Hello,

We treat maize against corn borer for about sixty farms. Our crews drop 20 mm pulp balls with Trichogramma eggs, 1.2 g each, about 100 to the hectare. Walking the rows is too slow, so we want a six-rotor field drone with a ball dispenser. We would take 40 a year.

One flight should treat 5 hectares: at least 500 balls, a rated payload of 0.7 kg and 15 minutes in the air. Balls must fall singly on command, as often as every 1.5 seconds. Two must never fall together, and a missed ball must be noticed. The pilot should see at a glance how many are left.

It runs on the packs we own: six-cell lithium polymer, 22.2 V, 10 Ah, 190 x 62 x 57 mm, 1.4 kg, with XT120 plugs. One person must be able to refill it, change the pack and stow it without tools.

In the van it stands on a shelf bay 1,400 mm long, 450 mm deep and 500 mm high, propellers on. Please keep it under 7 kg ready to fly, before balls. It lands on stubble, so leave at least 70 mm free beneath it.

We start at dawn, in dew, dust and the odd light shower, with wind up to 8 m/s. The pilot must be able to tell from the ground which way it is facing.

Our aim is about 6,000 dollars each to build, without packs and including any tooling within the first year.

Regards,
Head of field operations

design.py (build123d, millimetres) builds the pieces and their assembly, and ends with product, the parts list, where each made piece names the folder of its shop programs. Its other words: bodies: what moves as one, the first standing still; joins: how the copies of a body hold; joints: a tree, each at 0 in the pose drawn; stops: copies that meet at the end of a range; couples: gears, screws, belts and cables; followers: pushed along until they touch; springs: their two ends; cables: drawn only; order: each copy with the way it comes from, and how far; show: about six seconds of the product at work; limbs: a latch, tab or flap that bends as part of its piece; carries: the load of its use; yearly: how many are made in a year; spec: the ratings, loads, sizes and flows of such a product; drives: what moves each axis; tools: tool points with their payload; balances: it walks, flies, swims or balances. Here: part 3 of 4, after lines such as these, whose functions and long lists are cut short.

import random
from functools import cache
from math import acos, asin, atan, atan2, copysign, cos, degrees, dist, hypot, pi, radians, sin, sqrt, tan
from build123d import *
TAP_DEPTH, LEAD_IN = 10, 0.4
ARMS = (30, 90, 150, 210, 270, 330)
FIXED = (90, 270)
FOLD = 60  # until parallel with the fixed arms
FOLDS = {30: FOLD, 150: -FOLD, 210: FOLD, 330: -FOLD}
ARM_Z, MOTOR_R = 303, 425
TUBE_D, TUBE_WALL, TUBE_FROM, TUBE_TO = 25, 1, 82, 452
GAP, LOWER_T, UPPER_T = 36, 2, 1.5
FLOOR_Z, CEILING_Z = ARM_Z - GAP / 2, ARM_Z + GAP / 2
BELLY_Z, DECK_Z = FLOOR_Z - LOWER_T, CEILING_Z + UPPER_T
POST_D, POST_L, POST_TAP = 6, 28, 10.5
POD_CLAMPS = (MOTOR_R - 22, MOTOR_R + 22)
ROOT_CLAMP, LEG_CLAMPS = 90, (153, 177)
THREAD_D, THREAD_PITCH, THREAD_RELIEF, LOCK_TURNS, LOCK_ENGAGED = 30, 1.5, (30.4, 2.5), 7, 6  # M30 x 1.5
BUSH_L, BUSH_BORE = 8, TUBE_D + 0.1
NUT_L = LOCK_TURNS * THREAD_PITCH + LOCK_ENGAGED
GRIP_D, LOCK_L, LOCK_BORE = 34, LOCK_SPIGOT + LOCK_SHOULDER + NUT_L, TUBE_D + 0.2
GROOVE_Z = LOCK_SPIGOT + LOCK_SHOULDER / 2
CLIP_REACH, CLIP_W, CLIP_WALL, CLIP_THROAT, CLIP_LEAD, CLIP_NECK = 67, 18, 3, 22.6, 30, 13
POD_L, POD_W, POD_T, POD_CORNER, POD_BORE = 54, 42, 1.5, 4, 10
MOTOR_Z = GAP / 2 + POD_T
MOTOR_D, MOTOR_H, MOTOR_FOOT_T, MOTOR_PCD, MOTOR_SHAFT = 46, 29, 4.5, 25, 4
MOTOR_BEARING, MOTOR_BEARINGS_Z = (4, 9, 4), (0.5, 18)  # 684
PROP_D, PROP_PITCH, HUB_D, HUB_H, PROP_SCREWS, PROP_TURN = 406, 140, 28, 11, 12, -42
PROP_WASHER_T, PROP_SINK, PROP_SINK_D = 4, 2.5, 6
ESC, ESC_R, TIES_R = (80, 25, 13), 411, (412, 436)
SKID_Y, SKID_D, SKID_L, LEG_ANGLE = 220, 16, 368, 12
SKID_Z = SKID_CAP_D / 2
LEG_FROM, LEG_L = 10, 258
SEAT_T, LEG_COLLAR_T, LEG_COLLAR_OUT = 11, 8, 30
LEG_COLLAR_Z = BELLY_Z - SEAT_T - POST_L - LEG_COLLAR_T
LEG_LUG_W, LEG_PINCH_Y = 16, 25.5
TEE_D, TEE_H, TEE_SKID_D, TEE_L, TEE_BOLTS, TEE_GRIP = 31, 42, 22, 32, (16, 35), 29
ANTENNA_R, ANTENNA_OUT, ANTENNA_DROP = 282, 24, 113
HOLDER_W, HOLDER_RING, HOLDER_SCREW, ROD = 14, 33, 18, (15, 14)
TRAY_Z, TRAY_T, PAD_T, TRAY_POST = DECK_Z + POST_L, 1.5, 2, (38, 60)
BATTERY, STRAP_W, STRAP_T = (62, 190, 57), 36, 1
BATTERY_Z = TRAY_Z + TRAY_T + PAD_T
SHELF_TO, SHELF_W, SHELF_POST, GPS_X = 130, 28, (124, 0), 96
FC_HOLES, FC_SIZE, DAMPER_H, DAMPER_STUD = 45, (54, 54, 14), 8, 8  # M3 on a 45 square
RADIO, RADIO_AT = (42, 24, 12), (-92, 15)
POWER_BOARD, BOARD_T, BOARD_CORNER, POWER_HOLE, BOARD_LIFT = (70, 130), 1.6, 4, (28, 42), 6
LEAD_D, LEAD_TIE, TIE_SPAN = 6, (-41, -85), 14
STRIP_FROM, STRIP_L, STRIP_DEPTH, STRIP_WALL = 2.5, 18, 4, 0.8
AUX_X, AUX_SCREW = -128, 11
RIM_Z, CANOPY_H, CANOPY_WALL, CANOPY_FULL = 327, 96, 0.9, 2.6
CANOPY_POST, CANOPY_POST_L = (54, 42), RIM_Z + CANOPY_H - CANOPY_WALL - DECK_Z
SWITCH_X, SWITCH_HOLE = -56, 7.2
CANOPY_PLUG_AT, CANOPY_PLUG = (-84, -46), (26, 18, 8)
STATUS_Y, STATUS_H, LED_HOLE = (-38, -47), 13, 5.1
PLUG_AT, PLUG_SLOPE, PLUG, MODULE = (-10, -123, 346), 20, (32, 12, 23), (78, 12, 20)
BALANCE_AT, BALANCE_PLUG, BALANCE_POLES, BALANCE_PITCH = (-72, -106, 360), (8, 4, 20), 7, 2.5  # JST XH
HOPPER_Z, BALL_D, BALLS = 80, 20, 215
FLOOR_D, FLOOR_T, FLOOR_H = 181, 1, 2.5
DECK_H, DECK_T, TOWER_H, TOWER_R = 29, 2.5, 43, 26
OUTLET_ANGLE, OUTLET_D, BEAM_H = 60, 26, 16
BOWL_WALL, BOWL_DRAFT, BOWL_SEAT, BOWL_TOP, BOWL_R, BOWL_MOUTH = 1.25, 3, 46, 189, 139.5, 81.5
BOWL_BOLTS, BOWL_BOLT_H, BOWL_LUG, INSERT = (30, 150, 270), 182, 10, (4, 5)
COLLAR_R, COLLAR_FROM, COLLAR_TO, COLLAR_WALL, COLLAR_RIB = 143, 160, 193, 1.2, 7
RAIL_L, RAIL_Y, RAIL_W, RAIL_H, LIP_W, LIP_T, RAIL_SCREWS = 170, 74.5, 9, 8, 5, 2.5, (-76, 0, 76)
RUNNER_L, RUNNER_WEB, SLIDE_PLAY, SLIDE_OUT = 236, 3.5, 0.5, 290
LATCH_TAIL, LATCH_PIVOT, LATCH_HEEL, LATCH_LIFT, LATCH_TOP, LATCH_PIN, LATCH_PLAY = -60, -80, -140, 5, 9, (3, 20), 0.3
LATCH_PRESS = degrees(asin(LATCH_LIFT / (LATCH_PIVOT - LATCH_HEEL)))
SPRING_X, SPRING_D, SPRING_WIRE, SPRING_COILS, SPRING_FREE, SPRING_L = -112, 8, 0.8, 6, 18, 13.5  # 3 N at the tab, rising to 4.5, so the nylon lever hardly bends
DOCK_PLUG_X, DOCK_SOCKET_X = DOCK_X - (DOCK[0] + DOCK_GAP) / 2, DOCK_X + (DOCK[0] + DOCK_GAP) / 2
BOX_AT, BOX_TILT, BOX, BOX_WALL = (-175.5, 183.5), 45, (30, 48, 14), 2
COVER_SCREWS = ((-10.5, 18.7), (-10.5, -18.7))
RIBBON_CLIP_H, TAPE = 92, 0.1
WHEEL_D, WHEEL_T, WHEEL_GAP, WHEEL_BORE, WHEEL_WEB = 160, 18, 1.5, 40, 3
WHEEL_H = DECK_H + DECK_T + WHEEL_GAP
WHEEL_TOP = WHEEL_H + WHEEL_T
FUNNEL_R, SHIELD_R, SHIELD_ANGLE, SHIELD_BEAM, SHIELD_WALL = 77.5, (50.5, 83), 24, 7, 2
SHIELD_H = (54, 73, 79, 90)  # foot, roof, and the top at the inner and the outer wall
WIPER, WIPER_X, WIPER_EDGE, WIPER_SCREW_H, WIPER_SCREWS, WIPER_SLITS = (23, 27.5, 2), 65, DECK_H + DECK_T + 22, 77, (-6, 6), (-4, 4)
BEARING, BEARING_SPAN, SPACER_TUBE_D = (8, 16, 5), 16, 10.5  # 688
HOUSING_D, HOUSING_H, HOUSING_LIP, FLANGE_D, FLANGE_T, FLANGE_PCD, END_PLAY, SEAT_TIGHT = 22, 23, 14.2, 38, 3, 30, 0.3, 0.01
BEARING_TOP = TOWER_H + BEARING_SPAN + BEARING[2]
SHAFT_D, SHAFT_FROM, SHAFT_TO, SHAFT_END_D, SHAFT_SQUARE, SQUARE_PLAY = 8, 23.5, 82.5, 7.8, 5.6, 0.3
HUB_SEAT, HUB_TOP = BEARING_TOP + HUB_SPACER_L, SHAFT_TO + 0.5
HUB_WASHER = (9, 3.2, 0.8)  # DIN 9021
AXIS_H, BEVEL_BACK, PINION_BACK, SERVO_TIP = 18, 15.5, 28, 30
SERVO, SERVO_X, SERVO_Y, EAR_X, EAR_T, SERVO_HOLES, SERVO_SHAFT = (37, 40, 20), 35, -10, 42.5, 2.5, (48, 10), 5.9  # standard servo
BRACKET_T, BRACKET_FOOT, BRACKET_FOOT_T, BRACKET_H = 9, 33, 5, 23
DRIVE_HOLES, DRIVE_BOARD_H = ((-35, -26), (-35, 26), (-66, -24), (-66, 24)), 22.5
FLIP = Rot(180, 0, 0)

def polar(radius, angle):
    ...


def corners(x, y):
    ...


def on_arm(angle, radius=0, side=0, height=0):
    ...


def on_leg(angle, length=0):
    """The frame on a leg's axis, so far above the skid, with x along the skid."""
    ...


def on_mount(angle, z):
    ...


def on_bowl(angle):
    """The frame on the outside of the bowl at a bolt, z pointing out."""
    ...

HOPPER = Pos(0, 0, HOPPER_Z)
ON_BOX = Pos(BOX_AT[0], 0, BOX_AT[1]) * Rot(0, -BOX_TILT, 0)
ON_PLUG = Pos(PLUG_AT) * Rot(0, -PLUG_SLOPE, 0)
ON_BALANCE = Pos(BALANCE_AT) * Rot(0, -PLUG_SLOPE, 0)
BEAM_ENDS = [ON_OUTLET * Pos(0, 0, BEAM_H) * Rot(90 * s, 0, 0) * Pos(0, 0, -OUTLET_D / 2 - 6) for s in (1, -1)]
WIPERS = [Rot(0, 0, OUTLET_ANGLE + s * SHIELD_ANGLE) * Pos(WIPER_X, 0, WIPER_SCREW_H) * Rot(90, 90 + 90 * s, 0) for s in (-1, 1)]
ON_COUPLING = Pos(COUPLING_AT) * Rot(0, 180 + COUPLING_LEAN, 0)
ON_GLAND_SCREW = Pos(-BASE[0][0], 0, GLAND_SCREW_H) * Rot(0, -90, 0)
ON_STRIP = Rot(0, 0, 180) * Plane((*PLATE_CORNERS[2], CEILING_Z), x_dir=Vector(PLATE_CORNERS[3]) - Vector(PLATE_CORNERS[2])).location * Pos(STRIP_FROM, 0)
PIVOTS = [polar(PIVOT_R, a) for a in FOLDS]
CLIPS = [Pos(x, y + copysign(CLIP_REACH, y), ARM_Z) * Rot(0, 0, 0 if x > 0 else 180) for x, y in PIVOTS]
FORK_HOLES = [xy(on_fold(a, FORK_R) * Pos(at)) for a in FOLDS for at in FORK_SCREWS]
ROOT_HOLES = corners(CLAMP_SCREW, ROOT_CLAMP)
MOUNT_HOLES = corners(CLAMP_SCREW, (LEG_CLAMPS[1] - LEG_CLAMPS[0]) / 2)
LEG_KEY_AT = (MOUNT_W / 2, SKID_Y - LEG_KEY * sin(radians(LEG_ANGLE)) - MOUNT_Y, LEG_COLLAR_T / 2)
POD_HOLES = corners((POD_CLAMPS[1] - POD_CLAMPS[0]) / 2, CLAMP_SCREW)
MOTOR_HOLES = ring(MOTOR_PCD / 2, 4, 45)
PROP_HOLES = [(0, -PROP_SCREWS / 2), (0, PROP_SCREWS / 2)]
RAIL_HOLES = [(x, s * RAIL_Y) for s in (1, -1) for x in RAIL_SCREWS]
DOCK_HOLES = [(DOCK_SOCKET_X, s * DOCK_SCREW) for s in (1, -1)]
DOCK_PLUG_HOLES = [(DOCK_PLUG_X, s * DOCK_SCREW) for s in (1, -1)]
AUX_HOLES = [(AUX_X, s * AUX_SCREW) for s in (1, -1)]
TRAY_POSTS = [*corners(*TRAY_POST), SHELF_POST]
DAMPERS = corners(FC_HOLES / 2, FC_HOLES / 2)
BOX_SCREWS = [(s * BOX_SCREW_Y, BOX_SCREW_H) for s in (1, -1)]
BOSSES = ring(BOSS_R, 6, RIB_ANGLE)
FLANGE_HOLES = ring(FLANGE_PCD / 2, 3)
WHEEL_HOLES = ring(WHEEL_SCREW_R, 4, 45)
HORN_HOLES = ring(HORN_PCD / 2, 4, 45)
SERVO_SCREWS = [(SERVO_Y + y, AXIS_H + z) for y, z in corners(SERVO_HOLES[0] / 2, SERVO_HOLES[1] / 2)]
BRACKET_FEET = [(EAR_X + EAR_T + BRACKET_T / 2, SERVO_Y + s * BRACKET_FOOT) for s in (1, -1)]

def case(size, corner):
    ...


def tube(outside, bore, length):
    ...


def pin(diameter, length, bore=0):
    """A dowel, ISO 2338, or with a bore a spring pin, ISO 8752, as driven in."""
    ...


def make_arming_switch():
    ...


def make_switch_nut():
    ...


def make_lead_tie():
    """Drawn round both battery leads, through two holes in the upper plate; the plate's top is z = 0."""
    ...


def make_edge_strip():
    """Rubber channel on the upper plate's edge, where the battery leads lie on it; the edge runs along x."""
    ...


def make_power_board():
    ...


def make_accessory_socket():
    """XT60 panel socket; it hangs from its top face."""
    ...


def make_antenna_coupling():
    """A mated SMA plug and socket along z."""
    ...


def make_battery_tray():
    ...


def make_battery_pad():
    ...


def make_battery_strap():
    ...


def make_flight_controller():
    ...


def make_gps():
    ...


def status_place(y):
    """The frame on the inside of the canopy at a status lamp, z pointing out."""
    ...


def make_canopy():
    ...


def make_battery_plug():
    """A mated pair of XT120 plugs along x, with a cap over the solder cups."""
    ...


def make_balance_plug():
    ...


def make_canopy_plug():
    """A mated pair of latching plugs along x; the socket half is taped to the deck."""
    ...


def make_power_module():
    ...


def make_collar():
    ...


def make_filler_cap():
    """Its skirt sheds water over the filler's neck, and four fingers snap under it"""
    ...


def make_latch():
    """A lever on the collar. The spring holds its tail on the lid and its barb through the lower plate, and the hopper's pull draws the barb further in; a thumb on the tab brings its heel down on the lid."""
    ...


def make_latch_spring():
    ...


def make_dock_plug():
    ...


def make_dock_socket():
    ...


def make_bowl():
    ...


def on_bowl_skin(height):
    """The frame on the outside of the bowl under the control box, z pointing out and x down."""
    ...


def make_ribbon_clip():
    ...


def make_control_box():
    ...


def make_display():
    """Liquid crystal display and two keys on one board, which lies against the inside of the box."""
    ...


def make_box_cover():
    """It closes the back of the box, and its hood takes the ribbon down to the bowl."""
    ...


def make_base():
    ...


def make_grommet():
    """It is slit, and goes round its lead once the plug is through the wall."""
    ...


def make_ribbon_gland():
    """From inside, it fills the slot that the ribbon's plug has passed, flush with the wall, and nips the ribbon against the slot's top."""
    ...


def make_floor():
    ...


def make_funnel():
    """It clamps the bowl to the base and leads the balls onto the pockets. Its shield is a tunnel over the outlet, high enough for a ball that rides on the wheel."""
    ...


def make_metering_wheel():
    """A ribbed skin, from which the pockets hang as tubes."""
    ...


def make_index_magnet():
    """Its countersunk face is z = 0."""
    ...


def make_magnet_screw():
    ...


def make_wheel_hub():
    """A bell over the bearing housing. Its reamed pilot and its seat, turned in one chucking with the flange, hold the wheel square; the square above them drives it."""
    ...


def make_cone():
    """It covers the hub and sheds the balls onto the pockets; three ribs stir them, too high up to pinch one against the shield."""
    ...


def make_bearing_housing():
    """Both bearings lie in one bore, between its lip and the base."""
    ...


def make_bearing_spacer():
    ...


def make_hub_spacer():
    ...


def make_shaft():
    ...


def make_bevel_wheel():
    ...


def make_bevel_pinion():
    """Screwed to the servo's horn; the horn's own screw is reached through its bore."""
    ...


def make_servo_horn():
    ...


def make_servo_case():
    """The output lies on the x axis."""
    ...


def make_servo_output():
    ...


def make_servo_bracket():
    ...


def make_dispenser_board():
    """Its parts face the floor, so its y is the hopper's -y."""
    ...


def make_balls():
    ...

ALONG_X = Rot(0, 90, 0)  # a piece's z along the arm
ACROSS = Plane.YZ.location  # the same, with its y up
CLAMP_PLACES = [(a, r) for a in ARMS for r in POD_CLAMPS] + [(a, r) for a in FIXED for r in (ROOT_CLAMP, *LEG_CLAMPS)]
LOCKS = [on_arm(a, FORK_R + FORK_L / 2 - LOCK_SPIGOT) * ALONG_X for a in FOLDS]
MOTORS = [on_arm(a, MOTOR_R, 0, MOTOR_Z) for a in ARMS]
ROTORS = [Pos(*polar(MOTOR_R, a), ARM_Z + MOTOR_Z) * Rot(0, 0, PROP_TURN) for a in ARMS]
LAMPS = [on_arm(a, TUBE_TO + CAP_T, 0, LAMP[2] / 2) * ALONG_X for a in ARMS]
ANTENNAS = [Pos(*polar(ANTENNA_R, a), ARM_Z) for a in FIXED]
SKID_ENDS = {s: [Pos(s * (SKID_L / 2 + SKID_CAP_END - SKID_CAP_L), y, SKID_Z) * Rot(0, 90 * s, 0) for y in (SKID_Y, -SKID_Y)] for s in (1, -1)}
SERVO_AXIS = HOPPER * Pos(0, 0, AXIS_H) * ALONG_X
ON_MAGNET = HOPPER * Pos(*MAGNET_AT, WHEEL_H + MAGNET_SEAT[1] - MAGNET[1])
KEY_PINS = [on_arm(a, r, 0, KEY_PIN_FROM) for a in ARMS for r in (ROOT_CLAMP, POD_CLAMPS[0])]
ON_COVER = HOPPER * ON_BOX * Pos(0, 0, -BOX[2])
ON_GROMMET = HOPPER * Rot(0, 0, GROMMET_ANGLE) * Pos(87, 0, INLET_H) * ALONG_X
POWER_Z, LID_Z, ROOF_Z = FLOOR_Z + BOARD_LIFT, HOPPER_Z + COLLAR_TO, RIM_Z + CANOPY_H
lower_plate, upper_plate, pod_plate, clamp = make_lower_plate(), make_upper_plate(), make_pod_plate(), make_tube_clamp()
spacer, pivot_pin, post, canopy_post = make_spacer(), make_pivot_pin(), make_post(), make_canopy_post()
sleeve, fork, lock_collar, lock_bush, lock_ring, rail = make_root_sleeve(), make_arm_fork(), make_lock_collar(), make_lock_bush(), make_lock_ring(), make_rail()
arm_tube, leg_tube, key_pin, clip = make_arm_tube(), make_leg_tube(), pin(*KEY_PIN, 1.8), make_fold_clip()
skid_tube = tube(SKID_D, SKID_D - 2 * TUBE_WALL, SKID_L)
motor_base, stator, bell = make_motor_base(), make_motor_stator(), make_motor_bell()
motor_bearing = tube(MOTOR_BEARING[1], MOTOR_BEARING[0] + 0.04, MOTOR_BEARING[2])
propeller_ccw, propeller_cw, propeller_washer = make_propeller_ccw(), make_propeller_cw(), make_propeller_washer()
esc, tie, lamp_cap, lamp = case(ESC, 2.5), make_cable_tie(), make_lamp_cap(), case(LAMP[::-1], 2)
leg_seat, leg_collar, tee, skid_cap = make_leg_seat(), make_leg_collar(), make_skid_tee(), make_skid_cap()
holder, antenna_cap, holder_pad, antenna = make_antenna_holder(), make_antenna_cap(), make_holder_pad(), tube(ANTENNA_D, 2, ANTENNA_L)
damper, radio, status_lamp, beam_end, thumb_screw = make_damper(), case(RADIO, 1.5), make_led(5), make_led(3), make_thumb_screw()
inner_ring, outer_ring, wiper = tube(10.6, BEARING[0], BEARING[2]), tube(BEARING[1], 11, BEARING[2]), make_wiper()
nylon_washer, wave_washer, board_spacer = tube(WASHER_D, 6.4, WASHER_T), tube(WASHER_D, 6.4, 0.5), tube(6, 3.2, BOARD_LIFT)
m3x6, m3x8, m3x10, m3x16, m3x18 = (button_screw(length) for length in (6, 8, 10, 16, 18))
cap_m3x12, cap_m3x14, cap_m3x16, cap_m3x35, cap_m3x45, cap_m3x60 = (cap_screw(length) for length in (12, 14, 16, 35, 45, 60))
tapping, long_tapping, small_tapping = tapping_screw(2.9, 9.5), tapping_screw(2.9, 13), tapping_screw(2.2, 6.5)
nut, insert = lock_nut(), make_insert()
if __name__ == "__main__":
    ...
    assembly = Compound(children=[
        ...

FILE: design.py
        *[place * Pos(0, 0, GROOVE_Z) * lock_ring for place in LOCKS],  # Lock ring
        *[on_arm(a, TUBE_FROM) * ALONG_X * arm_tube for a in ARMS],  # Arm tube
        *[on_arm(a, r) * Rot(half, 0, 0) * ACROSS * clamp for a, r in CLAMP_PLACES for half in (180, 0)],  # Tube clamp
        *[place * key_pin for place in KEY_PINS],  # Clocking pin
        *[place * Pos(*at, 0) * cap_m3x45 for place in MOTORS for at in POD_HOLES],  # Clamp screw
        *[Pos(*at, DECK_Z) * cap_m3x45 for at in FORK_HOLES + ROOT_HOLES],  # Clamp screw
        *[place * Pos(*at, -2 * MOTOR_Z) * FLIP * nut for place in MOTORS for at in POD_HOLES],  # Clamp nut
        *[Pos(*at, BELLY_Z) * FLIP * nut for at in FORK_HOLES + ROOT_HOLES],  # Clamp nut

        *[place * Pos(0, 0, z) * pod_plate for place in MOTORS for z in (-2 * MOTOR_Z, -POD_T)],  # Pod plate
        *[place * motor_base for place in MOTORS],  # Motor base
        *[place * stator for place in MOTORS],  # Motor stator
        *[place * Pos(0, 0, z) * motor_bearing for place in MOTORS for z in MOTOR_BEARINGS_Z],  # Motor bearing
        *[place * bell for place in ROTORS],  # Motor rotor
        *[place * Pos(*at, -POD_T) * FLIP * m3x6 for place in MOTORS for at in MOTOR_HOLES],  # Motor screw, thread lock
        *[place * Pos(0, 0, MOTOR_H) * propeller_ccw for place in ROTORS[::2]],  # Propeller CCW
        *[place * Pos(0, 0, MOTOR_H) * propeller_cw for place in ROTORS[1::2]],  # Propeller CW
        *[place * Pos(0, 0, MOTOR_H + HUB_H) * propeller_washer for place in ROTORS],  # Propeller washer
        *[place * Pos(*at, MOTOR_H + HUB_H + PROP_WASHER_T - PROP_SINK) * m3x18 for place in ROTORS for at in PROP_HOLES],  # Propeller screw, thread lock
        *[on_arm(a, ESC_R, 0, -MOTOR_Z - ESC[2]) * esc for a in ARMS],  # Speed controller
        *[on_arm(a, r, 0, -MOTOR_Z) * tie for a in ARMS for r in TIES_R],  # Cable tie
        *[on_arm(a, TUBE_TO) * ACROSS * lamp_cap for a in ARMS],  # Lamp cap
        *[place * lamp for place in LAMPS[1:4]],  # Green lamp
        *[place * lamp for place in LAMPS[:1] + LAMPS[4:]],  # Red lamp

        *[on_mount(a, BELLY_Z - SEAT_T) * leg_seat for a in FIXED],  # Leg seat
        *[on_mount(a, LEG_COLLAR_Z + LEG_COLLAR_T) * Pos(*at) * post for a in FIXED for at in MOUNT_HOLES],  # Post
        *[on_mount(a, DECK_Z) * Pos(*at) * cap_m3x60 for a in FIXED for at in MOUNT_HOLES],  # Mount screw, thread lock
        *[on_mount(a, LEG_COLLAR_Z) * leg_collar for a in FIXED],  # Leg collar
        *[on_mount(a, LEG_COLLAR_Z) * Pos(*at) * FLIP * m3x16 for a in FIXED for at in MOUNT_HOLES],  # Leg collar screw, thread lock
        *[on_mount(a, LEG_COLLAR_Z) * Pos(LEG_LUG_W / 2, LEG_PINCH_Y, LEG_COLLAR_T / 2) * ALONG_X * cap_m3x16 for a in FIXED],  # Leg pinch screw, thread lock
        *[on_mount(a, LEG_COLLAR_Z) * Pos(LEG_KEY_AT) * ALONG_X * cap_m3x12 for a in FIXED],  # Leg key screw, thread lock
        *[on_leg(a, LEG_FROM) * leg_tube for a in FIXED],  # Leg tube
        *[on_leg(a) * tee for a in FIXED],  # Skid tee
        *[on_leg(a, z) * Pos(0, TEE_GRIP / 2, 0) * Rot(-90, 0, 0) * cap_m3x35 for a in FIXED for z in TEE_BOLTS],  # Tee bolt
        *[on_leg(a, z) * Pos(0, -TEE_GRIP / 2, 0) * Rot(90, 0, 0) * nut for a in FIXED for z in TEE_BOLTS],  # Tee nut
        *[Pos(-SKID_L / 2, y, SKID_Z) * ALONG_X * skid_tube for y in (SKID_Y, -SKID_Y)],  # Skid tube
        *[place * skid_cap for place in SKID_ENDS[1]],  # Red skid cap
        *[place * skid_cap for place in SKID_ENDS[-1]],  # Black skid cap
        *[place * holder for place in ANTENNAS],  # Antenna holder
        *[place * antenna_cap for place in ANTENNAS],  # Antenna cap
        *[place * Rot(half, 0, 0) * holder_pad for place in ANTENNAS for half in (180, 0)],  # Holder pad
        *[place * Pos(x, 0, 4.5) * long_tapping for place in ANTENNAS for x in (-HOLDER_SCREW, HOLDER_SCREW)],  # Antenna screw
        *[place * Pos(ANTENNA_OUT, 0, -ANTENNA_DROP) * antenna for place in ANTENNAS],  # Antenna
        ON_COUPLING * make_antenna_coupling(),  # Antenna coupling

        Pos(0, 0, POWER_Z) * make_power_board(),  # Power board
        *[Pos(*at, FLOOR_Z) * board_spacer for at in corners(*POWER_HOLE)],  # Board spacer
        *[Pos(*at, BELLY_Z) * FLIP * m3x16 for at in corners(*POWER_HOLE)],  # Board screw
        *[Pos(*at, POWER_Z + BOARD_T) * nut for at in corners(*POWER_HOLE)],  # Board nut
        Pos(AUX_X, 0, CEILING_Z) * make_accessory_socket(),  # Accessory socket
        *[Pos(*at, DECK_Z) * m3x8 for at in AUX_HOLES],  # Socket screw, thread lock
        *[Pos(*at, DECK_Z) * damper for at in DAMPERS],  # Damper
        *[Pos(*at, CEILING_Z) * FLIP * nut for at in DAMPERS],  # Damper nut
        Pos(0, 0, DECK_Z + DAMPER_H) * make_flight_controller(),  # Flight controller
        *[Pos(*at, DECK_Z + DAMPER_H + 2) * m3x6 for at in DAMPERS],  # Damper screw, thread lock
        Pos(*RADIO_AT, DECK_Z) * radio,  # Telemetry radio
        Pos(RADIO_AT[0], -RADIO_AT[1], DECK_Z) * radio,  # Control receiver
        Pos(*CANOPY_PLUG_AT, DECK_Z) * make_canopy_plug(),  # Canopy plug
        *[Pos(*at, DECK_Z) * post for at in TRAY_POSTS],  # Post
        *[Pos(*at, DECK_Z) * canopy_post for at in corners(*CANOPY_POST)],  # Canopy post
        *[Pos(*at, CEILING_Z) * FLIP * m3x8 for at in TRAY_POSTS + corners(*CANOPY_POST)],  # Post screw, thread lock
        Pos(0, 0, TRAY_Z) * make_battery_tray(),  # Battery tray
        *[Pos(*at, TRAY_Z + TRAY_T) * m3x8 for at in TRAY_POSTS],  # Tray screw, thread lock
        Pos(0, 0, TRAY_Z + TRAY_T) * make_battery_pad(),  # Battery pad
        Pos(GPS_X, 0, TRAY_Z + TRAY_T) * make_gps(),  # GPS receiver
        Pos(0, 0, BATTERY_Z) * case(BATTERY, 3),  # Battery
        Pos(0, 0, TRAY_Z) * make_battery_strap(),  # Battery strap
        ON_PLUG * make_battery_plug(),  # Battery plug
        ON_PLUG * Pos(3 - (PLUG[0] + MODULE[0]) / 2, 0, 0) * make_power_module(),  # Power module
        Pos(*LEAD_TIE, DECK_Z) * make_lead_tie(),  # Lead tie
        ON_STRIP * make_edge_strip(),  # Edge strip
        ON_BALANCE * make_balance_plug(),  # Balance plug
        Pos(0, 0, RIM_Z) * make_canopy(),  # Canopy
        *[Pos(*at, ROOF_Z) * thumb_screw for at in corners(*CANOPY_POST)],  # Thumb screw
        Pos(SWITCH_X, 0, ROOF_Z - CANOPY_WALL) * make_arming_switch(),  # Arming switch
        Pos(SWITCH_X, 0, ROOF_Z) * make_switch_nut(),  # Switch nut
        *[Pos(0, 0, RIM_Z) * status_place(y) * Pos(0, 0, -4) * status_lamp for y in STATUS_Y],  # Status lamp

        *[Rot(0, 0, a) * Pos(0, RAIL_Y, BELLY_Z) * rail for a in (0, 180)],  # Rail
        *[Pos(*at, FLOOR_Z) * tapping for at in RAIL_HOLES],  # Rail screw
        Pos(DOCK_SOCKET_X, 0, BELLY_Z) * FLIP * make_dock_socket(),  # Dock socket
        *[Pos(*at, BELLY_Z - 2) * FLIP * m3x10 for at in DOCK_HOLES],  # Dock screw
        *[Pos(*at, FLOOR_Z) * nut for at in DOCK_HOLES],  # Dock nut
        HOPPER * make_collar(),  # Collar
        HOPPER * make_filler_cap(),  # Filler cap
        Pos(0, 0, LID_Z) * make_latch(),  # Latch
        Pos(LATCH_PIVOT, -LATCH_PIN[1] / 2, LID_Z + LATCH_LIFT) * Rot(-90, 0, 0) * pin(*LATCH_PIN),  # Latch pin

        Pos(SPRING_X, 0, LID_Z + LATCH_LIFT - SPRING_L) * make_latch_spring(),  # Latch spring
        Pos(DOCK_PLUG_X, 0, LID_Z) * make_dock_plug(),  # Dock plug
        *[Pos(*at, LID_Z + 2) * tapping for at in DOCK_PLUG_HOLES],  # Plug screw
        HOPPER * make_control_box(),  # Control box
        *[HOPPER * Pos(-COLLAR_R, *at) * ALONG_X * tapping for at in BOX_SCREWS],  # Box screw
        HOPPER * ON_BOX * Pos(0, 0, -BOX_WALL) * make_display(),  # Display
        ON_COVER * make_box_cover(),  # Box cover
        *[ON_COVER * Pos(*at, -1.6) * FLIP * small_tapping for at in COVER_SCREWS],  # Cover screw
        HOPPER * make_bowl(),  # Bowl
        *[HOPPER * on_bowl(a) * m3x6 for a in BOWL_BOLTS],  # Bowl screw
        *[HOPPER * on_bowl(a) * Pos(0, 0, -BOWL_WALL) * insert for a in BOWL_BOLTS],  # Bowl insert
        HOPPER * on_bowl_skin(RIBBON_CLIP_H) * Pos(0, 0, TAPE) * make_ribbon_clip(),  # Ribbon clip
        HOPPER * make_base(),  # Base
        ON_GROMMET * make_grommet(),  # Grommet
        HOPPER * make_ribbon_gland(),  # Ribbon gland
        HOPPER * ON_GLAND_SCREW * small_tapping,  # Gland screw
        HOPPER * Pos(0, 0, FLOOR_H) * make_floor(),  # Floor
        *[HOPPER * Pos(*at, FLOOR_H) * FLIP * tapping for at in BOSSES],  # Floor screw
        HOPPER * make_funnel(),  # Funnel
        *[HOPPER * Pos(*at, WHEEL_TOP) * long_tapping for at in BOSSES],  # Funnel screw
        *[HOPPER * place * wiper for place in WIPERS],  # Wiper
        *[HOPPER * place * Pos(x, 0, WIPER[2]) * small_tapping for place in WIPERS for x in WIPER_SCREWS],  # Wiper screw
        HOPPER * Pos(0, 0, TOWER_H) * make_bearing_housing(),  # Bearing housing
        *[HOPPER * Pos(*at, TOWER_H + FLANGE_T) * tapping for at in FLANGE_HOLES],  # Housing screw
        *[HOPPER * Pos(0, 0, TOWER_H + z) * outer_ring for z in (0, BEARING_SPAN)],  # Bearing outer ring
        *[HOPPER * Pos(0, 0, TOWER_H + z) * inner_ring for z in (0, BEARING_SPAN)],  # Bearing inner ring
        HOPPER * Pos(0, 0, TOWER_H + BEARING[2]) * make_bearing_spacer(),  # Bearing spacer
        HOPPER * make_shaft(),  # Shaft
        HOPPER * Pos(0, 0, AXIS_H) * make_bevel_wheel(),  # Bevel wheel
        HOPPER * Pos(0, 0, SHAFT_FROM - 3) * FLIP * m3x10,  # Shaft screw, thread lock
        HOPPER * Pos(0, 0, HUB_TOP + HUB_WASHER[2]) * m3x10,  # Shaft screw, thread lock
        HOPPER * Pos(0, 0, HUB_TOP) * tube(*HUB_WASHER),  # Hub washer
        HOPPER * Pos(0, 0, BEARING_TOP) * make_hub_spacer(),  # Hub spacer
        HOPPER * make_wheel_hub(),  # Wheel hub
        HOPPER * make_cone(),  # Cone
        HOPPER * Pos(0, 0, WHEEL_H) * make_metering_wheel(),  # Metering wheel
        *[HOPPER * Pos(*at, WHEEL_TOP - WHEEL_WEB) * FLIP * long_tapping for at in WHEEL_HOLES],  # Wheel screw
        ON_MAGNET * make_index_magnet(),  # Index magnet
        ON_MAGNET * Pos(0, 0, 0.2) * FLIP * make_magnet_screw(),  # Magnet screw
        HOPPER * make_servo_bracket(),  # Servo bracket
        *[HOPPER * Pos(*at, BRACKET_H - BRACKET_FOOT_T) * FLIP * long_tapping for at in BRACKET_FEET],  # Bracket screw
        HOPPER * Pos(0, 0, AXIS_H) * make_servo_case(),  # Servo case
        *[HOPPER * Pos(EAR_X, y, z) * Rot(0, -90, 0) * tapping for y, z in SERVO_SCREWS],  # Servo screw
        SERVO_AXIS * make_servo_output(),  # Servo output
        SERVO_AXIS * make_bevel_pinion(),  # Bevel pinion
        SERVO_AXIS * make_servo_horn(),  # Servo horn
        *[SERVO_AXIS * Pos(*at, SERVO_TIP) * small_tapping for at in HORN_HOLES],  # Pinion screw
        SERVO_AXIS * Pos(0, 0, PINION_BACK) * FLIP * m3x6,  # Horn screw, thread lock
        HOPPER * Pos(0, 0, DRIVE_BOARD_H) * FLIP * make_dispenser_board(),  # Dispenser board
        *[HOPPER * Pos(*at, DRIVE_BOARD_H - BOARD_T) * FLIP * tapping for at in DRIVE_HOLES],  # Drive board screw
        HOPPER * BEAM_ENDS[0] * beam_end,  # Barrier emitter
        HOPPER * BEAM_ENDS[1] * beam_end,  # Barrier receiver
        HOPPER * make_balls(),  # Balls
    ])


# ---------------------------------------------------------------- the product
def copies(name, last, first=1):
    return [f"{name}-{i}" for i in range(first, last + 1)]


def share(name, index, count):
    """The copies of a piece that belong to one arm, fold or leg."""
    return copies(name, (index + 1) * count, index * count + 1)


def one(name, index):
    return f"{name}-{index + 1}"


def made(folder, material, finish, **more):
    return {"folder": folder, "material": material, "finish": finish, **more}


def bought(name, finish, grams, **more):
    return {"bought": name, "finish": finish, "grams": grams, **more}


def m3(start, end, male=False):
    return {"male": male, "d": 3, "pitch": 0.5, "from": start, "to": end}


def lock_thread(start, end, male=False):
    return [{"male": male, "d": THREAD_D, "pitch": THREAD_PITCH, "from": (0, 0, start), "to": (0, 0, end)}]


def tapped(length, tap=TAP_DEPTH):
    return [m3((0, 0, 0), (0, 0, tap)), m3((0, 0, length), (0, 0, length - tap))]


ALLOY, ANODISED, BLACK, CREAM, CARBON = "aluminium 6061-T6", "#202022 anodised", "#1c1c1e plastic", "#efecdc plastic", "#232326 plastic"
MOTOR = "brushless outrunner motor 4114, stator 41 x 14, 320 rpm/V, 22.2 V 25 A"
SERVO_UNIT = "continuous servo 40 x 20 with magnetic encoder, angle output and EMC filter, 5 V 1 A, 0.8 N m, 60 rpm"
SCREWS = {
    "ISO7380 M3x6": ("Motor screw, thread lock", "Damper screw, thread lock", "Horn screw, thread lock", "Bowl screw"),
    "ISO7380 M3x8": ("Socket screw, thread lock", "Post screw, thread lock", "Tray screw, thread lock"),
    "ISO7380 M3x10": ("Frame screw, thread lock", "Dock screw", "Shaft screw, thread lock"),
    "ISO7380 M3x16": ("Leg collar screw, thread lock", "Board screw"),
    "ISO7380 M3x18": ("Propeller screw, thread lock",),
    "ISO4762 M3x12": ("Leg key screw, thread lock",),
    "ISO4762 M3x14": ("Sleeve screw, thread lock",),
    "ISO4762 M3x16": ("Leg pinch screw, thread lock",),
    "ISO4762 M3x35": ("Tee bolt",),
    "ISO4762 M3x45": ("Clamp screw",),
    "ISO4762 M3x60": ("Mount screw, thread lock",),
    "TAPPING 2.2x6.5": ("Cover screw", "Wiper screw", "Pinion screw", "Gland screw"),
    "TAPPING 2.9x9.5": ("Rail screw", "Plug screw", "Box screw", "Floor screw", "Housing screw", "Servo screw", "Drive board screw"),
    "TAPPING 2.9x13": ("Antenna screw", "Wheel screw", "Funnel screw", "Bracket screw"),
    "WOOD 3x12": ("Magnet screw",),
    "ISO10511 M3": ("Clamp nut", "Board nut", "Damper nut", "Dock nut", "Tee nut"),
    "DIN137 M6": ("Wave washer",),
}
PIECES = {
    "Lower plate": made("lower_plate", ALLOY, ANODISED),
    "Upper plate": made("upper_plate", ALLOY, ANODISED),
    "Pod plate": made("pod_plate", ALLOY, ANODISED),
    "Battery tray": made("battery_tray", ALLOY, ANODISED),
    "Frame spacer": made("spacer", ALLOY, "aluminium", threads=tapped(GAP)),
    "Fold stop": made("spacer", ALLOY, ANODISED, threads=tapped(GAP)),
    "Pivot pin": made("pivot_pin", "stainless steel 303", "stainless steel", threads=tapped(GAP)),
    "Post": made("post", ALLOY, ANODISED, threads=tapped(POST_L, POST_TAP)),
    "Canopy post": made("canopy_post", ALLOY, ANODISED, threads=tapped(CANOPY_POST_L)),
    "Tube clamp": made("tube_clamp", ALLOY, ANODISED),
    "Root sleeve": made("root_sleeve", ALLOY, ANODISED),
    "Arm fork": made("arm_fork", ALLOY, ANODISED),
    "Lock collar": made("lock_collar", ALLOY, ANODISED, threads=lock_thread(LOCK_L, LOCK_L - NUT_L + THREAD_RELIEF[1])),
    "Lock bush": made("lock_bush", ALLOY, ANODISED, threads=lock_thread(0, BUSH_L, True)),
    "Propeller washer": made("propeller_washer", ALLOY, ANODISED),
    "Leg seat": made("leg_seat", ALLOY, ANODISED),
    "Leg collar": made("leg_collar", ALLOY, ANODISED),
    "Bearing housing": made("bearing_housing", ALLOY, "aluminium"),
    "Bearing spacer": made("bearing_spacer", "stainless steel 303", "stainless steel"),
    "Hub spacer": made("hub_spacer", "stainless steel 303", "stainless steel"),
    "Wheel hub": made("wheel_hub", ALLOY, "aluminium"),
    "Latch spring": made("latch_spring", "stainless steel 304", "stainless steel"),
    "Shaft": made("shaft", "stainless steel 303", "stainless steel"),
    "Metering wheel": made("metering_wheel", "PA12", "white plastic"),
    "Floor": made("floor", "ASA", CREAM),
    "Canopy": made("canopy", "ASA", "#f6f6f4 plastic"),
    "Bowl": made("bowl", "PETG", "clear"),
    # Polyurethane foam with an integral skin
    "Red skid cap": made("skid_cap", "foam", "#e01b14 rubber"),
    "Black skid cap": made("skid_cap", "foam", "black rubber"),
    "Battery pad": made("battery_pad", "rubber EPDM", "black rubber"),
    "Wiper": made("wiper", "rubber EPDM", "black rubber"),
    "Power board": made("power_board", "FR4", "green plastic"),
    "Dispenser board": made("dispenser_board", "FR4", "green plastic"),
    **{name: made(name.lower().replace(" ", "_"), "PA12", BLACK) for name in ("Lamp cap", "Skid tee", "Antenna holder", "Antenna cap", "Rail", "Box cover", "Fold clip")},
    **{name: made(name.lower().replace(" ", "_"), "PA12", CREAM) for name in ("Collar", "Filler cap", "Latch", "Control box", "Base", "Ribbon gland", "Funnel", "Cone", "Bevel wheel", "Bevel pinion", "Servo bracket")},
    "Arm tube": bought(f"carbon fibre tube 25 x 23, {TUBE_TO - TUBE_FROM} long, cross-drilled", CARBON, 43, material="carbon fibre"),
    "Leg tube": bought(f"carbon fibre tube 25 x 23, {LEG_L} long, cross-drilled", CARBON, 30, material="carbon fibre"),
    "Skid tube": bought(f"carbon fibre tube 16 x 14, {SKID_L} long", CARBON, 27, material="carbon fibre"),
    "Motor base": bought(MOTOR, ANODISED, 19, threads=[m3((*at, 0), (*at, MOTOR_FOOT_T)) for at in MOTOR_HOLES]),
    "Motor stator": bought(MOTOR, "copper", 78),
    "Motor bearing": bought(MOTOR, "steel", 1),
    "Motor rotor": bought(MOTOR, "#38383c paint", 49, threads=[m3((*at, MOTOR_H), (*at, MOTOR_H - 6.5)) for at in PROP_HOLES]),
    "Propeller CCW": bought("carbon propeller 16 x 5.5 inch, CCW", CARBON, 27),
    "Propeller CW": bought("carbon propeller 16 x 5.5 inch, CW", CARBON, 27),
    "Speed controller": bought("potted electronic speed controller ESC, 22.2 V 30 A, with a supply current limit set to 18 A", "#2c2a2a plastic", 32),
    "Cable tie": bought("cable tie 3.6 x 150", BLACK, 0.5, material="PA6", flexible=True),
    "Green lamp": bought("LED navigation lamp, green, 12 V 0.5 W", "#22e070 plastic", 2),
    "Red lamp": bought("LED navigation lamp, red, 12 V 0.5 W", "#ff3020 plastic", 2),
    "Antenna": bought("sleeve dipole antenna 2.4 GHz", BLACK, 5),
    "Antenna coupling": bought("SMA plug and socket, gold plated", "brass", 4),
    "Holder pad": bought("self-adhesive foam pad 14 x 25 x 2", "#b4b6b2 rubber", 0.1, material="foam"),
    "Clocking pin": bought("spring pin ISO 8752 3 x 6", "stainless steel", 0.2, material="stainless steel 304"),
    "Latch pin": {"bought": "ISO2338 3x20", "finish": "stainless steel"},
    "Bowl insert": {"bought": "INSERT M3x5"},
    "Hub washer": bought("washer DIN 9021 M3", "stainless steel", 0.35, material="stainless steel 304"),
    "Lock ring": {"bought": "ORING 25x1.5", "material": "rubber EPDM"},
    "Lead tie": bought("cable tie 2.5 x 100", BLACK, 0.2, material="PA6", flexible=True),
    "Edge strip": bought(f"self-adhesive rubber edge strip, U section for 1.5 mm sheet, {STRIP_L} long", "black rubber", 0.2, material="rubber EPDM"),
    "Thrust washer": {"bought": "NYLON M6"},
    "Board spacer": bought("nylon spacer 6 x 3.2 x 6", "white plastic", 0.2, material="PA6"),
    "Accessory socket": bought("XT60 panel socket, 12 V", "#c99a45 plastic", 6, threads=[m3((0, s * AUX_SCREW, 0), (0, s * AUX_SCREW, -7)) for s in (1, -1)]),
    "Damper": bought("rubber vibration mount 8 x 8, M3", "black rubber", 1.5, threads=[m3((0, 0, 0), (0, 0, -DAMPER_STUD), True), m3((0, 0, DAMPER_H), (0, 0, DAMPER_H - 5))]),
    "Flight controller": bought("flight controller with IMU and barometer, 5 V 2 W", "#303034 plastic", 38),
    "Telemetry radio": bought("telemetry radio 2.4 GHz, 5 V 0.5 W", BLACK, 15),
    "Control receiver": bought("radio control receiver 2.4 GHz, 5 V 0.3 W", BLACK, 12),
    "GPS receiver": bought("GPS receiver with compass, 5 V 0.5 W", BLACK, 28),
    "Battery": bought("lithium polymer battery 6S, 22.2 V 10 Ah, with protection and thermistor", "#18181a plastic", 1400),
    "Battery strap": bought("hook and loop battery strap 36 x 560", "black fabric", 12, material="fabric", flexible=True),
    "Battery plug": bought("XT120 plug and socket, anti-spark, 120 A", "#f0b414 plastic", 20),
    "Balance plug": bought("balance plug JST XH, 7 poles", "white plastic", 0.6),
    "Power module": bought("sleeved power module with voltage and current sensor and 120 A fuse, 22.2 V", "#202028 plastic", 30),
    "Canopy plug": bought("latching plug and socket JST SM, 6 poles", BLACK, 2),
    "Thumb screw": bought("knurled thumb screw DIN 653 M3x8, with nylon locking patch", "stainless steel", 2.5, threads=[m3((0, 0, 0), (0, 0, -8), True)]),
    "Arming switch": bought("panel push switch M7, 5 V", "red plastic", 3, threads=[{"male": True, "d": 7, "pitch": 0.75, "from": (0, 0, 0), "to": (0, 0, 4.5)}]),
    "Switch nut": bought("panel nut M7 x 0.75", "nickel", 0.6, threads=[{"male": False, "d": 7, "pitch": 0.75, "from": (0, 0, 0), "to": (0, 0, 2)}]),
    "Status lamp": {"bought": "LED 5", "finish": "#30c060 plastic"},
    "Dock socket": bought("blind-mate socket with floating insert, 4 poles, 12 V 3 A", BLACK, 3),
    "Dock plug": bought("blind-mate plug, 4 poles, 12 V 3 A", BLACK, 3),
    "Display": bought("LCD display module with two keys, 5 V 0.1 W", "#6f7d4a plastic", 7),
    "Ribbon clip": bought("self-adhesive flat cable clip", "white plastic", 0.5),
    "Grommet": bought("split rubber grommet 12 x 4", "black rubber", 0.9, material="rubber EPDM"),
    "Bearing outer ring": {"bought": "BEARING 688"},
    "Bearing inner ring": {"bought": "BEARING 688"},
    "Index magnet": bought("neodymium ring magnet 12 x 3, countersunk for a 3 mm screw", "nickel", 2.2),
    "Servo horn": bought("aluminium disc horn, 25 teeth, 20 across, holes on a 14 circle", "aluminium", 2),
    "Servo case": bought(SERVO_UNIT, BLACK, 54),
    "Servo output": bought(SERVO_UNIT, "steel", 2, threads=[m3((0, 0, SERVO_TIP), (0, 0, SERVO_TIP + 7))]),
    "Barrier emitter": {"bought": "LED 3", "finish": "clear"},
    "Barrier receiver": bought("infrared phototransistor, 3 mm", BLACK, 0.1),
    "Balls": bought(f"{BALLS} Trichogramma balls, 20 mm", "#b8a071 plastic", round(1.2 * BALLS), material="card", prop=True, rattles=True),
    **{name: {"bought": size, "finish": "black steel"} for size, names in SCREWS.items() for name in names},
}


def propeller(k):
    return one("Propeller CW" if k % 2 else "Propeller CCW", k // 2)


def lamp_of(k):
    return ("Red lamp-1", "Green lamp-1", "Green lamp-2", "Green lamp-3", "Red lamp-2", "Red lamp-3")[k]


def arm_body(angle):
    return f"arm {ARMS.index(angle) + 1}" if angle in FOLDS else "frame"


def motor_unit(k):
    return [one("Motor base", k), one("Motor stator", k), *share("Motor bearing", k, 2)]


def pod(k):
    counts = {"Arm tube": 1, "Tube clamp": 4, "Clocking pin": 2, "Clamp screw": 4, "Clamp nut": 4, "Pod plate": 2, "Motor screw, thread lock": 4, "Speed controller": 1, "Cable tie": 2, "Lamp cap": 1}
    return [*(copy for name, count in counts.items() for copy in share(name, k, count)), *motor_unit(k), lamp_of(k)]


def pinned(k):
    """What the two clocking pins of an arm are driven into: its sleeve or root clamp, and its inner pod clamp."""
    angle, upper_half = ARMS[k], lambda radius: one("Tube clamp", 2 * CLAMP_PLACES.index((ARMS[k], radius)) + 1)
    return one("Root sleeve", list(FOLDS).index(angle)) if angle in FOLDS else upper_half(ROOT_CLAMP), upper_half(POD_CLAMPS[0])


FOLDING = [(f, ARMS.index(a), a) for f, a in enumerate(FOLDS)]
HOPPER_COUNTS = {
    "Collar": 1, "Filler cap": 1, "Latch pin": 1, "Latch spring": 1, "Dock plug": 1, "Plug screw": 2, "Control box": 1, "Box screw": 2, "Display": 1, "Box cover": 1, "Cover screw": 2,
    "Bowl": 1, "Bowl screw": 3, "Bowl insert": 3, "Ribbon clip": 1, "Base": 1, "Grommet": 1, "Ribbon gland": 1, "Gland screw": 1, "Floor": 1, "Floor screw": 6, "Funnel": 1, "Funnel screw": 6,
    "Wiper": 2, "Wiper screw": 4, "Bearing housing": 1, "Housing screw": 3, "Bearing outer ring": 2, "Servo bracket": 1, "Bracket screw": 2, "Servo case": 1, "Servo screw": 4,
    "Dispenser board": 1, "Drive board screw": 4, "Barrier emitter": 1, "Barrier receiver": 1, "Balls": 1}
WHEEL_COUNTS = {
    "Metering wheel": 1, "Wheel hub": 1, "Hub spacer": 1, "Hub washer": 1, "Cone": 1, "Wheel screw": 4, "Index magnet": 1, "Magnet screw": 1, "Shaft": 1, "Shaft screw, thread lock": 2,
    "Bevel wheel": 1, "Bearing inner ring": 2, "Bearing spacer": 1}
BODIES = {
    "frame": ["Lower plate-1"],
    **{arm_body(a): [one("Root sleeve", f), one("Lock bush", f), *share("Sleeve screw, thread lock", f, 2), *pod(k)] for f, k, a in FOLDING},
    **{f"lock {k + 1}": [one("Lock collar", f), one("Lock ring", f)] for f, k, a in FOLDING},
    **{f"rotor {k + 1}": [one("Motor rotor", k), propeller(k), one("Propeller washer", k), *share("Propeller screw, thread lock", k, 2)] for k in range(6)},
    "hopper": [copy for name, count in HOPPER_COUNTS.items() for copy in copies(name, count)],
    "latch": ["Latch-1"],
    "metering wheel": [copy for name, count in WHEEL_COUNTS.items() for copy in copies(name, count)],
    "servo output": ["Servo output-1", "Servo horn-1", "Horn screw, thread lock-1", "Bevel pinion-1", *copies("Pinion screw", 4)],
    "battery lead": ["Battery plug-1", "Power module-1"],
    "balance lead": ["Balance plug-1"],
}
JOINS = [
    *[[one("Arm tube", ARMS.index(a)), copy, "clamp"] for i, (a, r) in enumerate(CLAMP_PLACES) for copy in share("Tube clamp", i, 2)],
    *[[one("Arm tube", k), one("Root sleeve", f), "clamp"] for f, k, a in FOLDING],
    *[[one("Arm tube", k), one("Lock bush", f), "glue"] for f, k, a in FOLDING],
    *[[copy, seat, "press"] for k in range(6) for copy, seat in zip(share("Clocking pin", k, 2), pinned(k))],
    *[[one("Arm tube", k), one("Lamp cap", k), "glue"] for k in range(6)],
    *[[lamp_of(k), one("Lamp cap", k), "glue"] for k in range(6)],
    *[[tie, one("Pod plate", 2 * k), "tie"] for k in range(6) for tie in share("Cable tie", k, 2)],
    *[[one("Speed controller", k), one("Pod plate", 2 * k), "glue"] for k in range(6)],  # foam tape under the ties
    *[[one("Leg tube", i), one("Leg collar", i), "clamp"] for i in range(2)],
    *[[one(name, i), one("Skid tee", i), "glue"] for i in range(2) for name in ("Leg tube", "Skid tube")],
    *[[one("Skid tube", i), one(cap, i), "press"] for i in range(2) for cap in ("Red skid cap", "Black skid cap")],
    *[[one("Arm tube", ARMS.index(a)), one(half, i), "clamp"] for i, a in enumerate(FIXED) for half in ("Antenna holder", "Antenna cap")],
    *[[pad, one(half, i), "glue"] for i in range(2) for pad, half in zip(share("Holder pad", i, 2), ("Antenna holder", "Antenna cap"))],
    *[[one("Antenna", i), one("Antenna holder", i), "glue"] for i in range(2)],
    *[[copy, "Canopy-1", "glue"] for copy in copies("Status lamp", 2)],
    *[[copy, "Collar-1", "press"] for copy in copies("Bowl insert", 3)], ["Latch pin-1", "Collar-1", "glue"], ["Filler cap-1", "Collar-1", "snap"],
    ["Telemetry radio-1", "Upper plate-1", "glue"], ["Control receiver-1", "Upper plate-1", "glue"], ["Canopy plug-1", "Upper plate-1", "glue"], ["GPS receiver-1", "Battery tray-1", "glue"],  # foam tape
    ["Battery pad-1", "Battery tray-1", "glue"], ["Battery strap-1", "Battery-1", "tie"], ["Battery strap-1", "Battery tray-1", "tie"],  # hook and loop, opened to take the battery out
    ["Power module-1", "Battery plug-1", "solder"], ["Lead tie-1", "Upper plate-1", "tie"], ["Edge strip-1", "Upper plate-1", "glue"],
    ["Display-1", "Control box-1", "glue"], ["Ribbon clip-1", "Bowl-1", "glue"], ["Grommet-1", "Base-1", "press"],  # the grommet is held by its two lips
    ["Barrier emitter-1", "Base-1", "glue"], ["Barrier receiver-1", "Base-1", "glue"],
    *[[ring_copy, "Bearing housing-1", "press"] for ring_copy in copies("Bearing outer ring", 2)],
]


def feathered(angle):
    """The turn that lays a propeller along its arm."""
    return {f"rotor {ARMS.index(angle) + 1}": (angle - PROP_TURN) % 180}


LEAD_LIFT, UNSCREWED = 20, 360 * LOCK_TURNS
JOINTS = [
    # In flight the lock collar holds each arm, and folded its clip; between the two, the wave washer's friction
    *[{"name": f"fold {k + 1}", "type": "hinge", "on": "frame", "moves": arm_body(a), "at": (*PIVOTS[f], ARM_Z), "axis": (0, 0, copysign(1, FOLDS[a])), "range": (0, FOLD),
       "holds_by": [one("Thrust washer", f + 4), one("Root sleeve", f)],
       "after": {**feathered(a), **feathered(a + FOLDS[a]), f"lock {k + 1}": UNSCREWED, **({"battery lead": LEAD_LIFT} if a == 210 else {})}} for f, k, a in FOLDING],
    *[{"name": f"lock {k + 1}", "type": "screw", "on": arm_body(a), "moves": f"lock {k + 1}", "at": tuple(LOCKS[f].position), "axis": (*polar(1, a), 0), "range": (0, UNSCREWED),
       "pitch": THREAD_PITCH, "holds_by": [one("Lock ring", f), one("Arm tube", k)]} for f, k, a in FOLDING],
    *[{"name": f"rotor {k + 1}", "type": "hinge", "on": arm_body(a), "moves": f"rotor {k + 1}", "at": (*polar(MOTOR_R, a), ARM_Z + MOTOR_Z), "axis": (0, 0, 1)} for k, a in enumerate(ARMS)],
    {"name": "hopper", "type": "slide", "on": "frame", "moves": "hopper", "at": (0, 0, BELLY_Z), "axis": (-1, 0, 0), "range": (0, SLIDE_OUT), "comes_out": True,
     "after": {"latch": LATCH_PRESS}, "holds_by": ["Latch-1", "Lower plate-1"]},
    {"name": "latch", "type": "hinge", "on": "hopper", "moves": "latch", "at": (LATCH_PIVOT, 0, LID_Z + LATCH_LIFT), "axis": (0, -1, 0), "range": (0, LATCH_PRESS)},
    {"name": "metering wheel", "type": "hinge", "on": "hopper", "moves": "metering wheel", "at": (0, 0, HOPPER_Z + TOWER_H), "axis": (0, 0, 1)},
    {"name": "servo output", "type": "hinge", "on": "hopper", "moves": "servo output", "at": (SERVO_X, 0, HOPPER_Z + AXIS_H), "axis": (1, 0, 0)},
    # Both plugs hang on their leads and bend any way
    {"name": "battery lead", "type": "hinge", "on": "frame", "moves": "battery lead", "at": tuple((ON_PLUG * Pos(PLUG[0] / 2, 0, 0)).position), "axis": (0, 1, 0), "range": (0, LEAD_LIFT), "slack": True},
    {"name": "balance lead", "type": "hinge", "on": "frame", "moves": "balance lead", "at": tuple((ON_BALANCE * Pos(BALANCE_PLUG[0] / 2, 0, 0)).position), "axis": (0, 1, 0), "range": (0, LEAD_LIFT), "slack": True},
]
# The fingers of a wiper bend along their length and one by one; here they swing together about their root
WIPER_ROOT, WIPER_SWING = SHIELD_H[1] - WIPER_SCREW_H, 70
JAWS, JAW_X, JAW_SWING = {"upper": 1, "lower": -1}, -sqrt(((TUBE_D + CLIP_WALL) / 2) ** 2 - (CLIP_NECK / 2) ** 2), 4.5
LIMBS = [
    *[{"name": f"clip {k + 1} {jaw}", "of": one("Fold clip", f), "box": [(JAW_X - 2, -CLIP_W, min(s * CLIP_NECK / 2, s * GAP)), (TUBE_D, CLIP_W, max(s * CLIP_NECK / 2, s * GAP))],
       "at": tuple((CLIPS[f] * Pos(JAW_X, 0, s * CLIP_NECK / 2)).position), "axis": tuple(-s * Plane(CLIPS[f]).y_dir), "range": (0, JAW_SWING)} for f, k, a in FOLDING for jaw, s in JAWS.items()],
    *[{"name": f"wiper {i + 1}", "of": one("Wiper", i), "box": [(-WIPER[0], -WIPER[1], -1), (WIPER[0], WIPER_ROOT - 2, WIPER[2] + 1)], "at": tuple((HOPPER * place * Pos(0, WIPER_ROOT - 2, WIPER[2] / 2)).position),
       "axis": (*polar(1, OUTLET_ANGLE + s * SHIELD_ANGLE), 0), "range": (0, WIPER_SWING)} for i, (s, place) in enumerate(zip((-1, 1), WIPERS))],
]


# ---------------------------------------------------------------- order of assembly
UP, DOWN = (0, 0, 1), (0, 0, -1)


def put(what, way, travel=60):
    return {"put": [what] if isinstance(what, str) else what, "from": tuple(way), "travel": travel}


def group(name, first, steps, way, travel):
    return [{"group": name, "steps": [{"put": [first]}, *steps]}, put("@" + name, way, travel)]


def z_of(place, sign=1):
    return tuple(sign * Plane(place).z_dir)


def arm_steps(k, angle):
    out, back, clamps = (*polar(1, angle), 0), (*polar(-1, angle), 0), share("Tube clamp", k, 4)
    steps = [
        put(clamps[0::2], DOWN), put(clamps[1::2], UP), put(one("Clocking pin", 2 * k + 1), UP),
        *group(f"motor {k + 1}", one("Pod plate", 2 * k + 1), [put([*motor_unit(k), one("Motor rotor", k)], UP), put(share("Motor screw, thread lock", k, 4), DOWN)], UP, 60),
        put(one("Pod plate", 2 * k), DOWN), put(share("Clamp screw", k, 4), UP, 90), put(share("Clamp nut", k, 4), DOWN), put(one("Speed controller", k), DOWN),
        {"put": share("Cable tie", k, 2), "in_place": "tied"}, put(one("Lamp cap", k), out), put(lamp_of(k), out)]
    if angle in FOLDS:
        f = list(FOLDS).index(angle)
        steps += [put(one("Lock bush", f), back, 100), *group(f"lock {k + 1}", one("Lock collar", f), [put(one("Lock ring", f), out, 20)], back, 100),
                  put(one("Arm fork", f), back, 90), put(one("Root sleeve", f), back), put(one("Clocking pin", 2 * k), UP), put(share("Sleeve screw, thread lock", f, 2), UP)]
    return group(f"arm {k + 1}", one("Arm tube", k), steps, UP, 100)

def leg_steps(i, angle):
    leg, skid = on_leg(angle), Plane(on_leg(angle))
    parts = [put(one("Skid tube", i), (1, 0, 0), SKID_L), put(one("Leg tube", i), z_of(leg)), put(share("Tee nut", i, 2), -skid.y_dir), put(share("Tee bolt", i, 2), skid.y_dir),
             put(one("Red skid cap", i), (1, 0, 0)), put(one("Black skid cap", i), (-1, 0, 0))]
    return [*group(f"leg {i + 1}", one("Skid tee", i), parts, z_of(leg, -1), 100), put([one("Leg key screw, thread lock", i), one("Leg pinch screw, thread lock", i)], skid.x_dir)]


BOX_BACK = z_of(ON_BOX, -1)
DISPENSER_STEPS = [
    *[{"put": [name], "path": [tuple(-9 * Plane(end).z_dir), (0, 0, -40)]} for name, end in zip(("Barrier emitter-1", "Barrier receiver-1"), BEAM_ENDS)],
    *group("bearings", "Bearing housing-1", [put(["Bearing outer ring-2", "Bearing inner ring-2"], DOWN), put("Bearing spacer-1", DOWN), put(["Bearing outer ring-1", "Bearing inner ring-1"], DOWN)], UP, 60),
    put(copies("Housing screw", 3), UP),
    *group("shaft", "Shaft-1", [put("Bevel wheel-1", DOWN), put("Shaft screw, thread lock-1", DOWN)], DOWN, 100),
    *group("servo", "Servo bracket-1", [put(["Servo case-1", "Servo output-1"], (-1, 0, 0)), put(copies("Servo screw", 4), (-1, 0, 0)),
                                        *group("pinion", "Bevel pinion-1", [put("Servo horn-1", (1, 0, 0)), put(copies("Pinion screw", 4), (1, 0, 0))], (-1, 0, 0), 60), put("Horn screw, thread lock-1", (-1, 0, 0))], DOWN, 60),
    put(copies("Bracket screw", 2), DOWN), put("Dispenser board-1", DOWN), put(copies("Drive board screw", 4), DOWN), put("Hub spacer-1", UP),
    *group("wheel", "Metering wheel-1", [put("Index magnet-1", DOWN), put("Magnet screw-1", DOWN), put("Wheel hub-1", UP), put("Cone-1", UP), put(copies("Wheel screw", 4), DOWN)], UP, 80),
    put("Hub washer-1", UP), put("Shaft screw, thread lock-2", UP), put("Bowl-1", UP, 80),
    *group("funnel", "Funnel-1", [step for i, place in enumerate(WIPERS) for step in (put(one("Wiper", i), z_of(place), 10), put(share("Wiper screw", i, 2), z_of(place), 12))], UP, 160),
    put(copies("Funnel screw", 6), UP, 160), put("Ribbon clip-1", (-1, 0, 0)), put("Balls-1", UP, 160),
    *group("collar", "Collar-1", [
        *group("control box", "Control box-1", [put("Display-1", BOX_BACK), put("Box cover-1", -Plane(ON_BOX).x_dir), put(copies("Cover screw", 2), BOX_BACK)], (-1, 0, 0), 60),
        {"put": copies("Box screw", 2), "path": [(20, 0, 0), (0, 0, -40)]}, *[put(one("Bowl insert", i), z_of(on_bowl(a))) for i, a in enumerate(BOWL_BOLTS)],
        put(["Latch spring-1", "Dock plug-1"], UP), put(["Latch-1", *copies("Plug screw", 2)], UP), {"put": ["Latch pin-1"], "path": [(0, 24, 0), (0, 0, 40)]}], UP, 80),
    *[put(one("Bowl screw", i), z_of(on_bowl(a))) for i, a in enumerate(BOWL_BOLTS)], put("Filler cap-1", UP),
    # The dock's lead and the ribbon go through the wall with their plugs, and are plugged in before the floor closes the base
    put("Grommet-1", z_of(ON_GROMMET), 20), {"put": ["Ribbon gland-1"], "path": [(4, 0, 0), (0, 0, -40)]}, put("Gland screw-1", z_of(ON_GLAND_SCREW)),
    put("Floor-1", DOWN), put(copies("Floor screw", 6), DOWN),
]
# Leads are pulled through and plugged in with the piece that they end on
ORDER = [
    {"put": ["Lower plate-1"]},
    put([*copies("Rail", 2), "Dock socket-1"], DOWN), put(copies("Rail screw", 6), UP), put(copies("Dock screw", 2), DOWN), put(copies("Dock nut", 2), UP),
    put(copies("Frame spacer", 4) + copies("Fold stop", 4) + copies("Pivot pin", 4), UP), put(copies("Frame screw, thread lock", 12) + copies("Board screw", 4), DOWN),
    put(copies("Board spacer", 4) + copies("Thrust washer", 4) + copies("Fold clip", 4), UP), put("Power board-1", UP), put(copies("Board nut", 4), UP),
    put(copies("Tube clamp", 36, 25)[0::2], UP),
    *[step for k, a in enumerate(ARMS) for step in arm_steps(k, a)],
    put(copies("Tube clamp", 36, 25)[1::2] + copies("Thrust washer", 8, 5), UP), put(copies("Wave washer", 4) + [one("Clocking pin", 2 * ARMS.index(a)) for a in FIXED], UP),
    *group("deck", "Upper plate-1", [
        put("Edge strip-1", -Plane(ON_STRIP).y_dir, 20),
        put(copies("Damper", 4) + copies("Post", 13, 9) + copies("Canopy post", 4) + ["Telemetry radio-1", "Control receiver-1", "Canopy plug-1"], UP),
        put(copies("Damper nut", 4) + copies("Post screw, thread lock", 9) + ["Accessory socket-1"], DOWN),
        put("Flight controller-1", UP, 120), put(copies("Damper screw, thread lock", 4) + copies("Socket screw, thread lock", 2), UP, 120), {"put": ["Lead tie-1"], "in_place": "tied"}], UP, 100),
    put(copies("Frame screw, thread lock", 24, 13) + copies("Clamp screw", 36, 25), UP, 160), put(copies("Clamp nut", 36, 25), DOWN),
    put(copies("Mount screw, thread lock", 8), UP, 100), put(copies("Leg seat", 2), DOWN), put(copies("Post", 8), DOWN), put(copies("Leg collar", 2), DOWN), put(copies("Leg collar screw, thread lock", 8), DOWN),
    *[step for i, a in enumerate(FIXED) for step in leg_steps(i, a)],
    put(copies("Holder pad", 4)[0::2], DOWN), put(copies("Holder pad", 4)[1::2], UP),
    put(copies("Antenna holder", 2), DOWN), put(copies("Antenna cap", 2), UP), put(copies("Antenna screw", 4), UP), put([*copies("Antenna", 2), "Antenna coupling-1"], DOWN, 80),
    put("Battery tray-1", UP, 100), put(copies("Tray screw, thread lock", 5) + ["Battery pad-1", "GPS receiver-1"], UP, 100), put("Battery-1", UP, 100), {"put": ["Battery strap-1"], "in_place": "tied"},
    *group("canopy", "Canopy-1", [put("Arming switch-1", DOWN), put("Switch nut-1", UP), *[put(one("Status lamp", i), z_of(status_place(y), -1), 20) for i, y in enumerate(STATUS_Y)]], UP, 120),
    put(copies("Thumb screw", 4), UP),
    *group("battery lead", "Power module-1", [put("Battery plug-1", Plane(ON_PLUG).x_dir)], UP, 120), put("Balance plug-1", UP, 120),
    *group("dispenser", "Base-1", DISPENSER_STEPS, (-1, 0, 0), 400),  # the plate's edge presses the latch's barb down until it clicks in
    put([propeller(k) for k in range(6)], UP), put(copies("Propeller washer", 6), UP), put(copies("Propeller screw, thread lock", 12), UP),
]


# ---------------------------------------------------------------- cables
RED_LEAD, BLACK_LEAD, SIGNAL = "#d8261c rubber", "black rubber", "#2a2a2a rubber"
BOARD_TOP = POWER_Z + BOARD_T
FC_Z = DECK_Z + DAMPER_H


def way(body, place, *points):
    """Points of a cable, each (x, y, z, dx, dy, dz) in the frame given."""
    frame = Plane(place)
    return [[body, tuple(frame.from_local_coords(p[:3])), tuple((frame.from_local_coords(p[3:]) - frame.origin).normalized())] for p in points]


def on_frame(*points):
    return way("frame", Location(), *points)


def cable(d, finish, *ways):
    return {"d": d, "finish": finish, "through": [point for part in ways for point in part]}
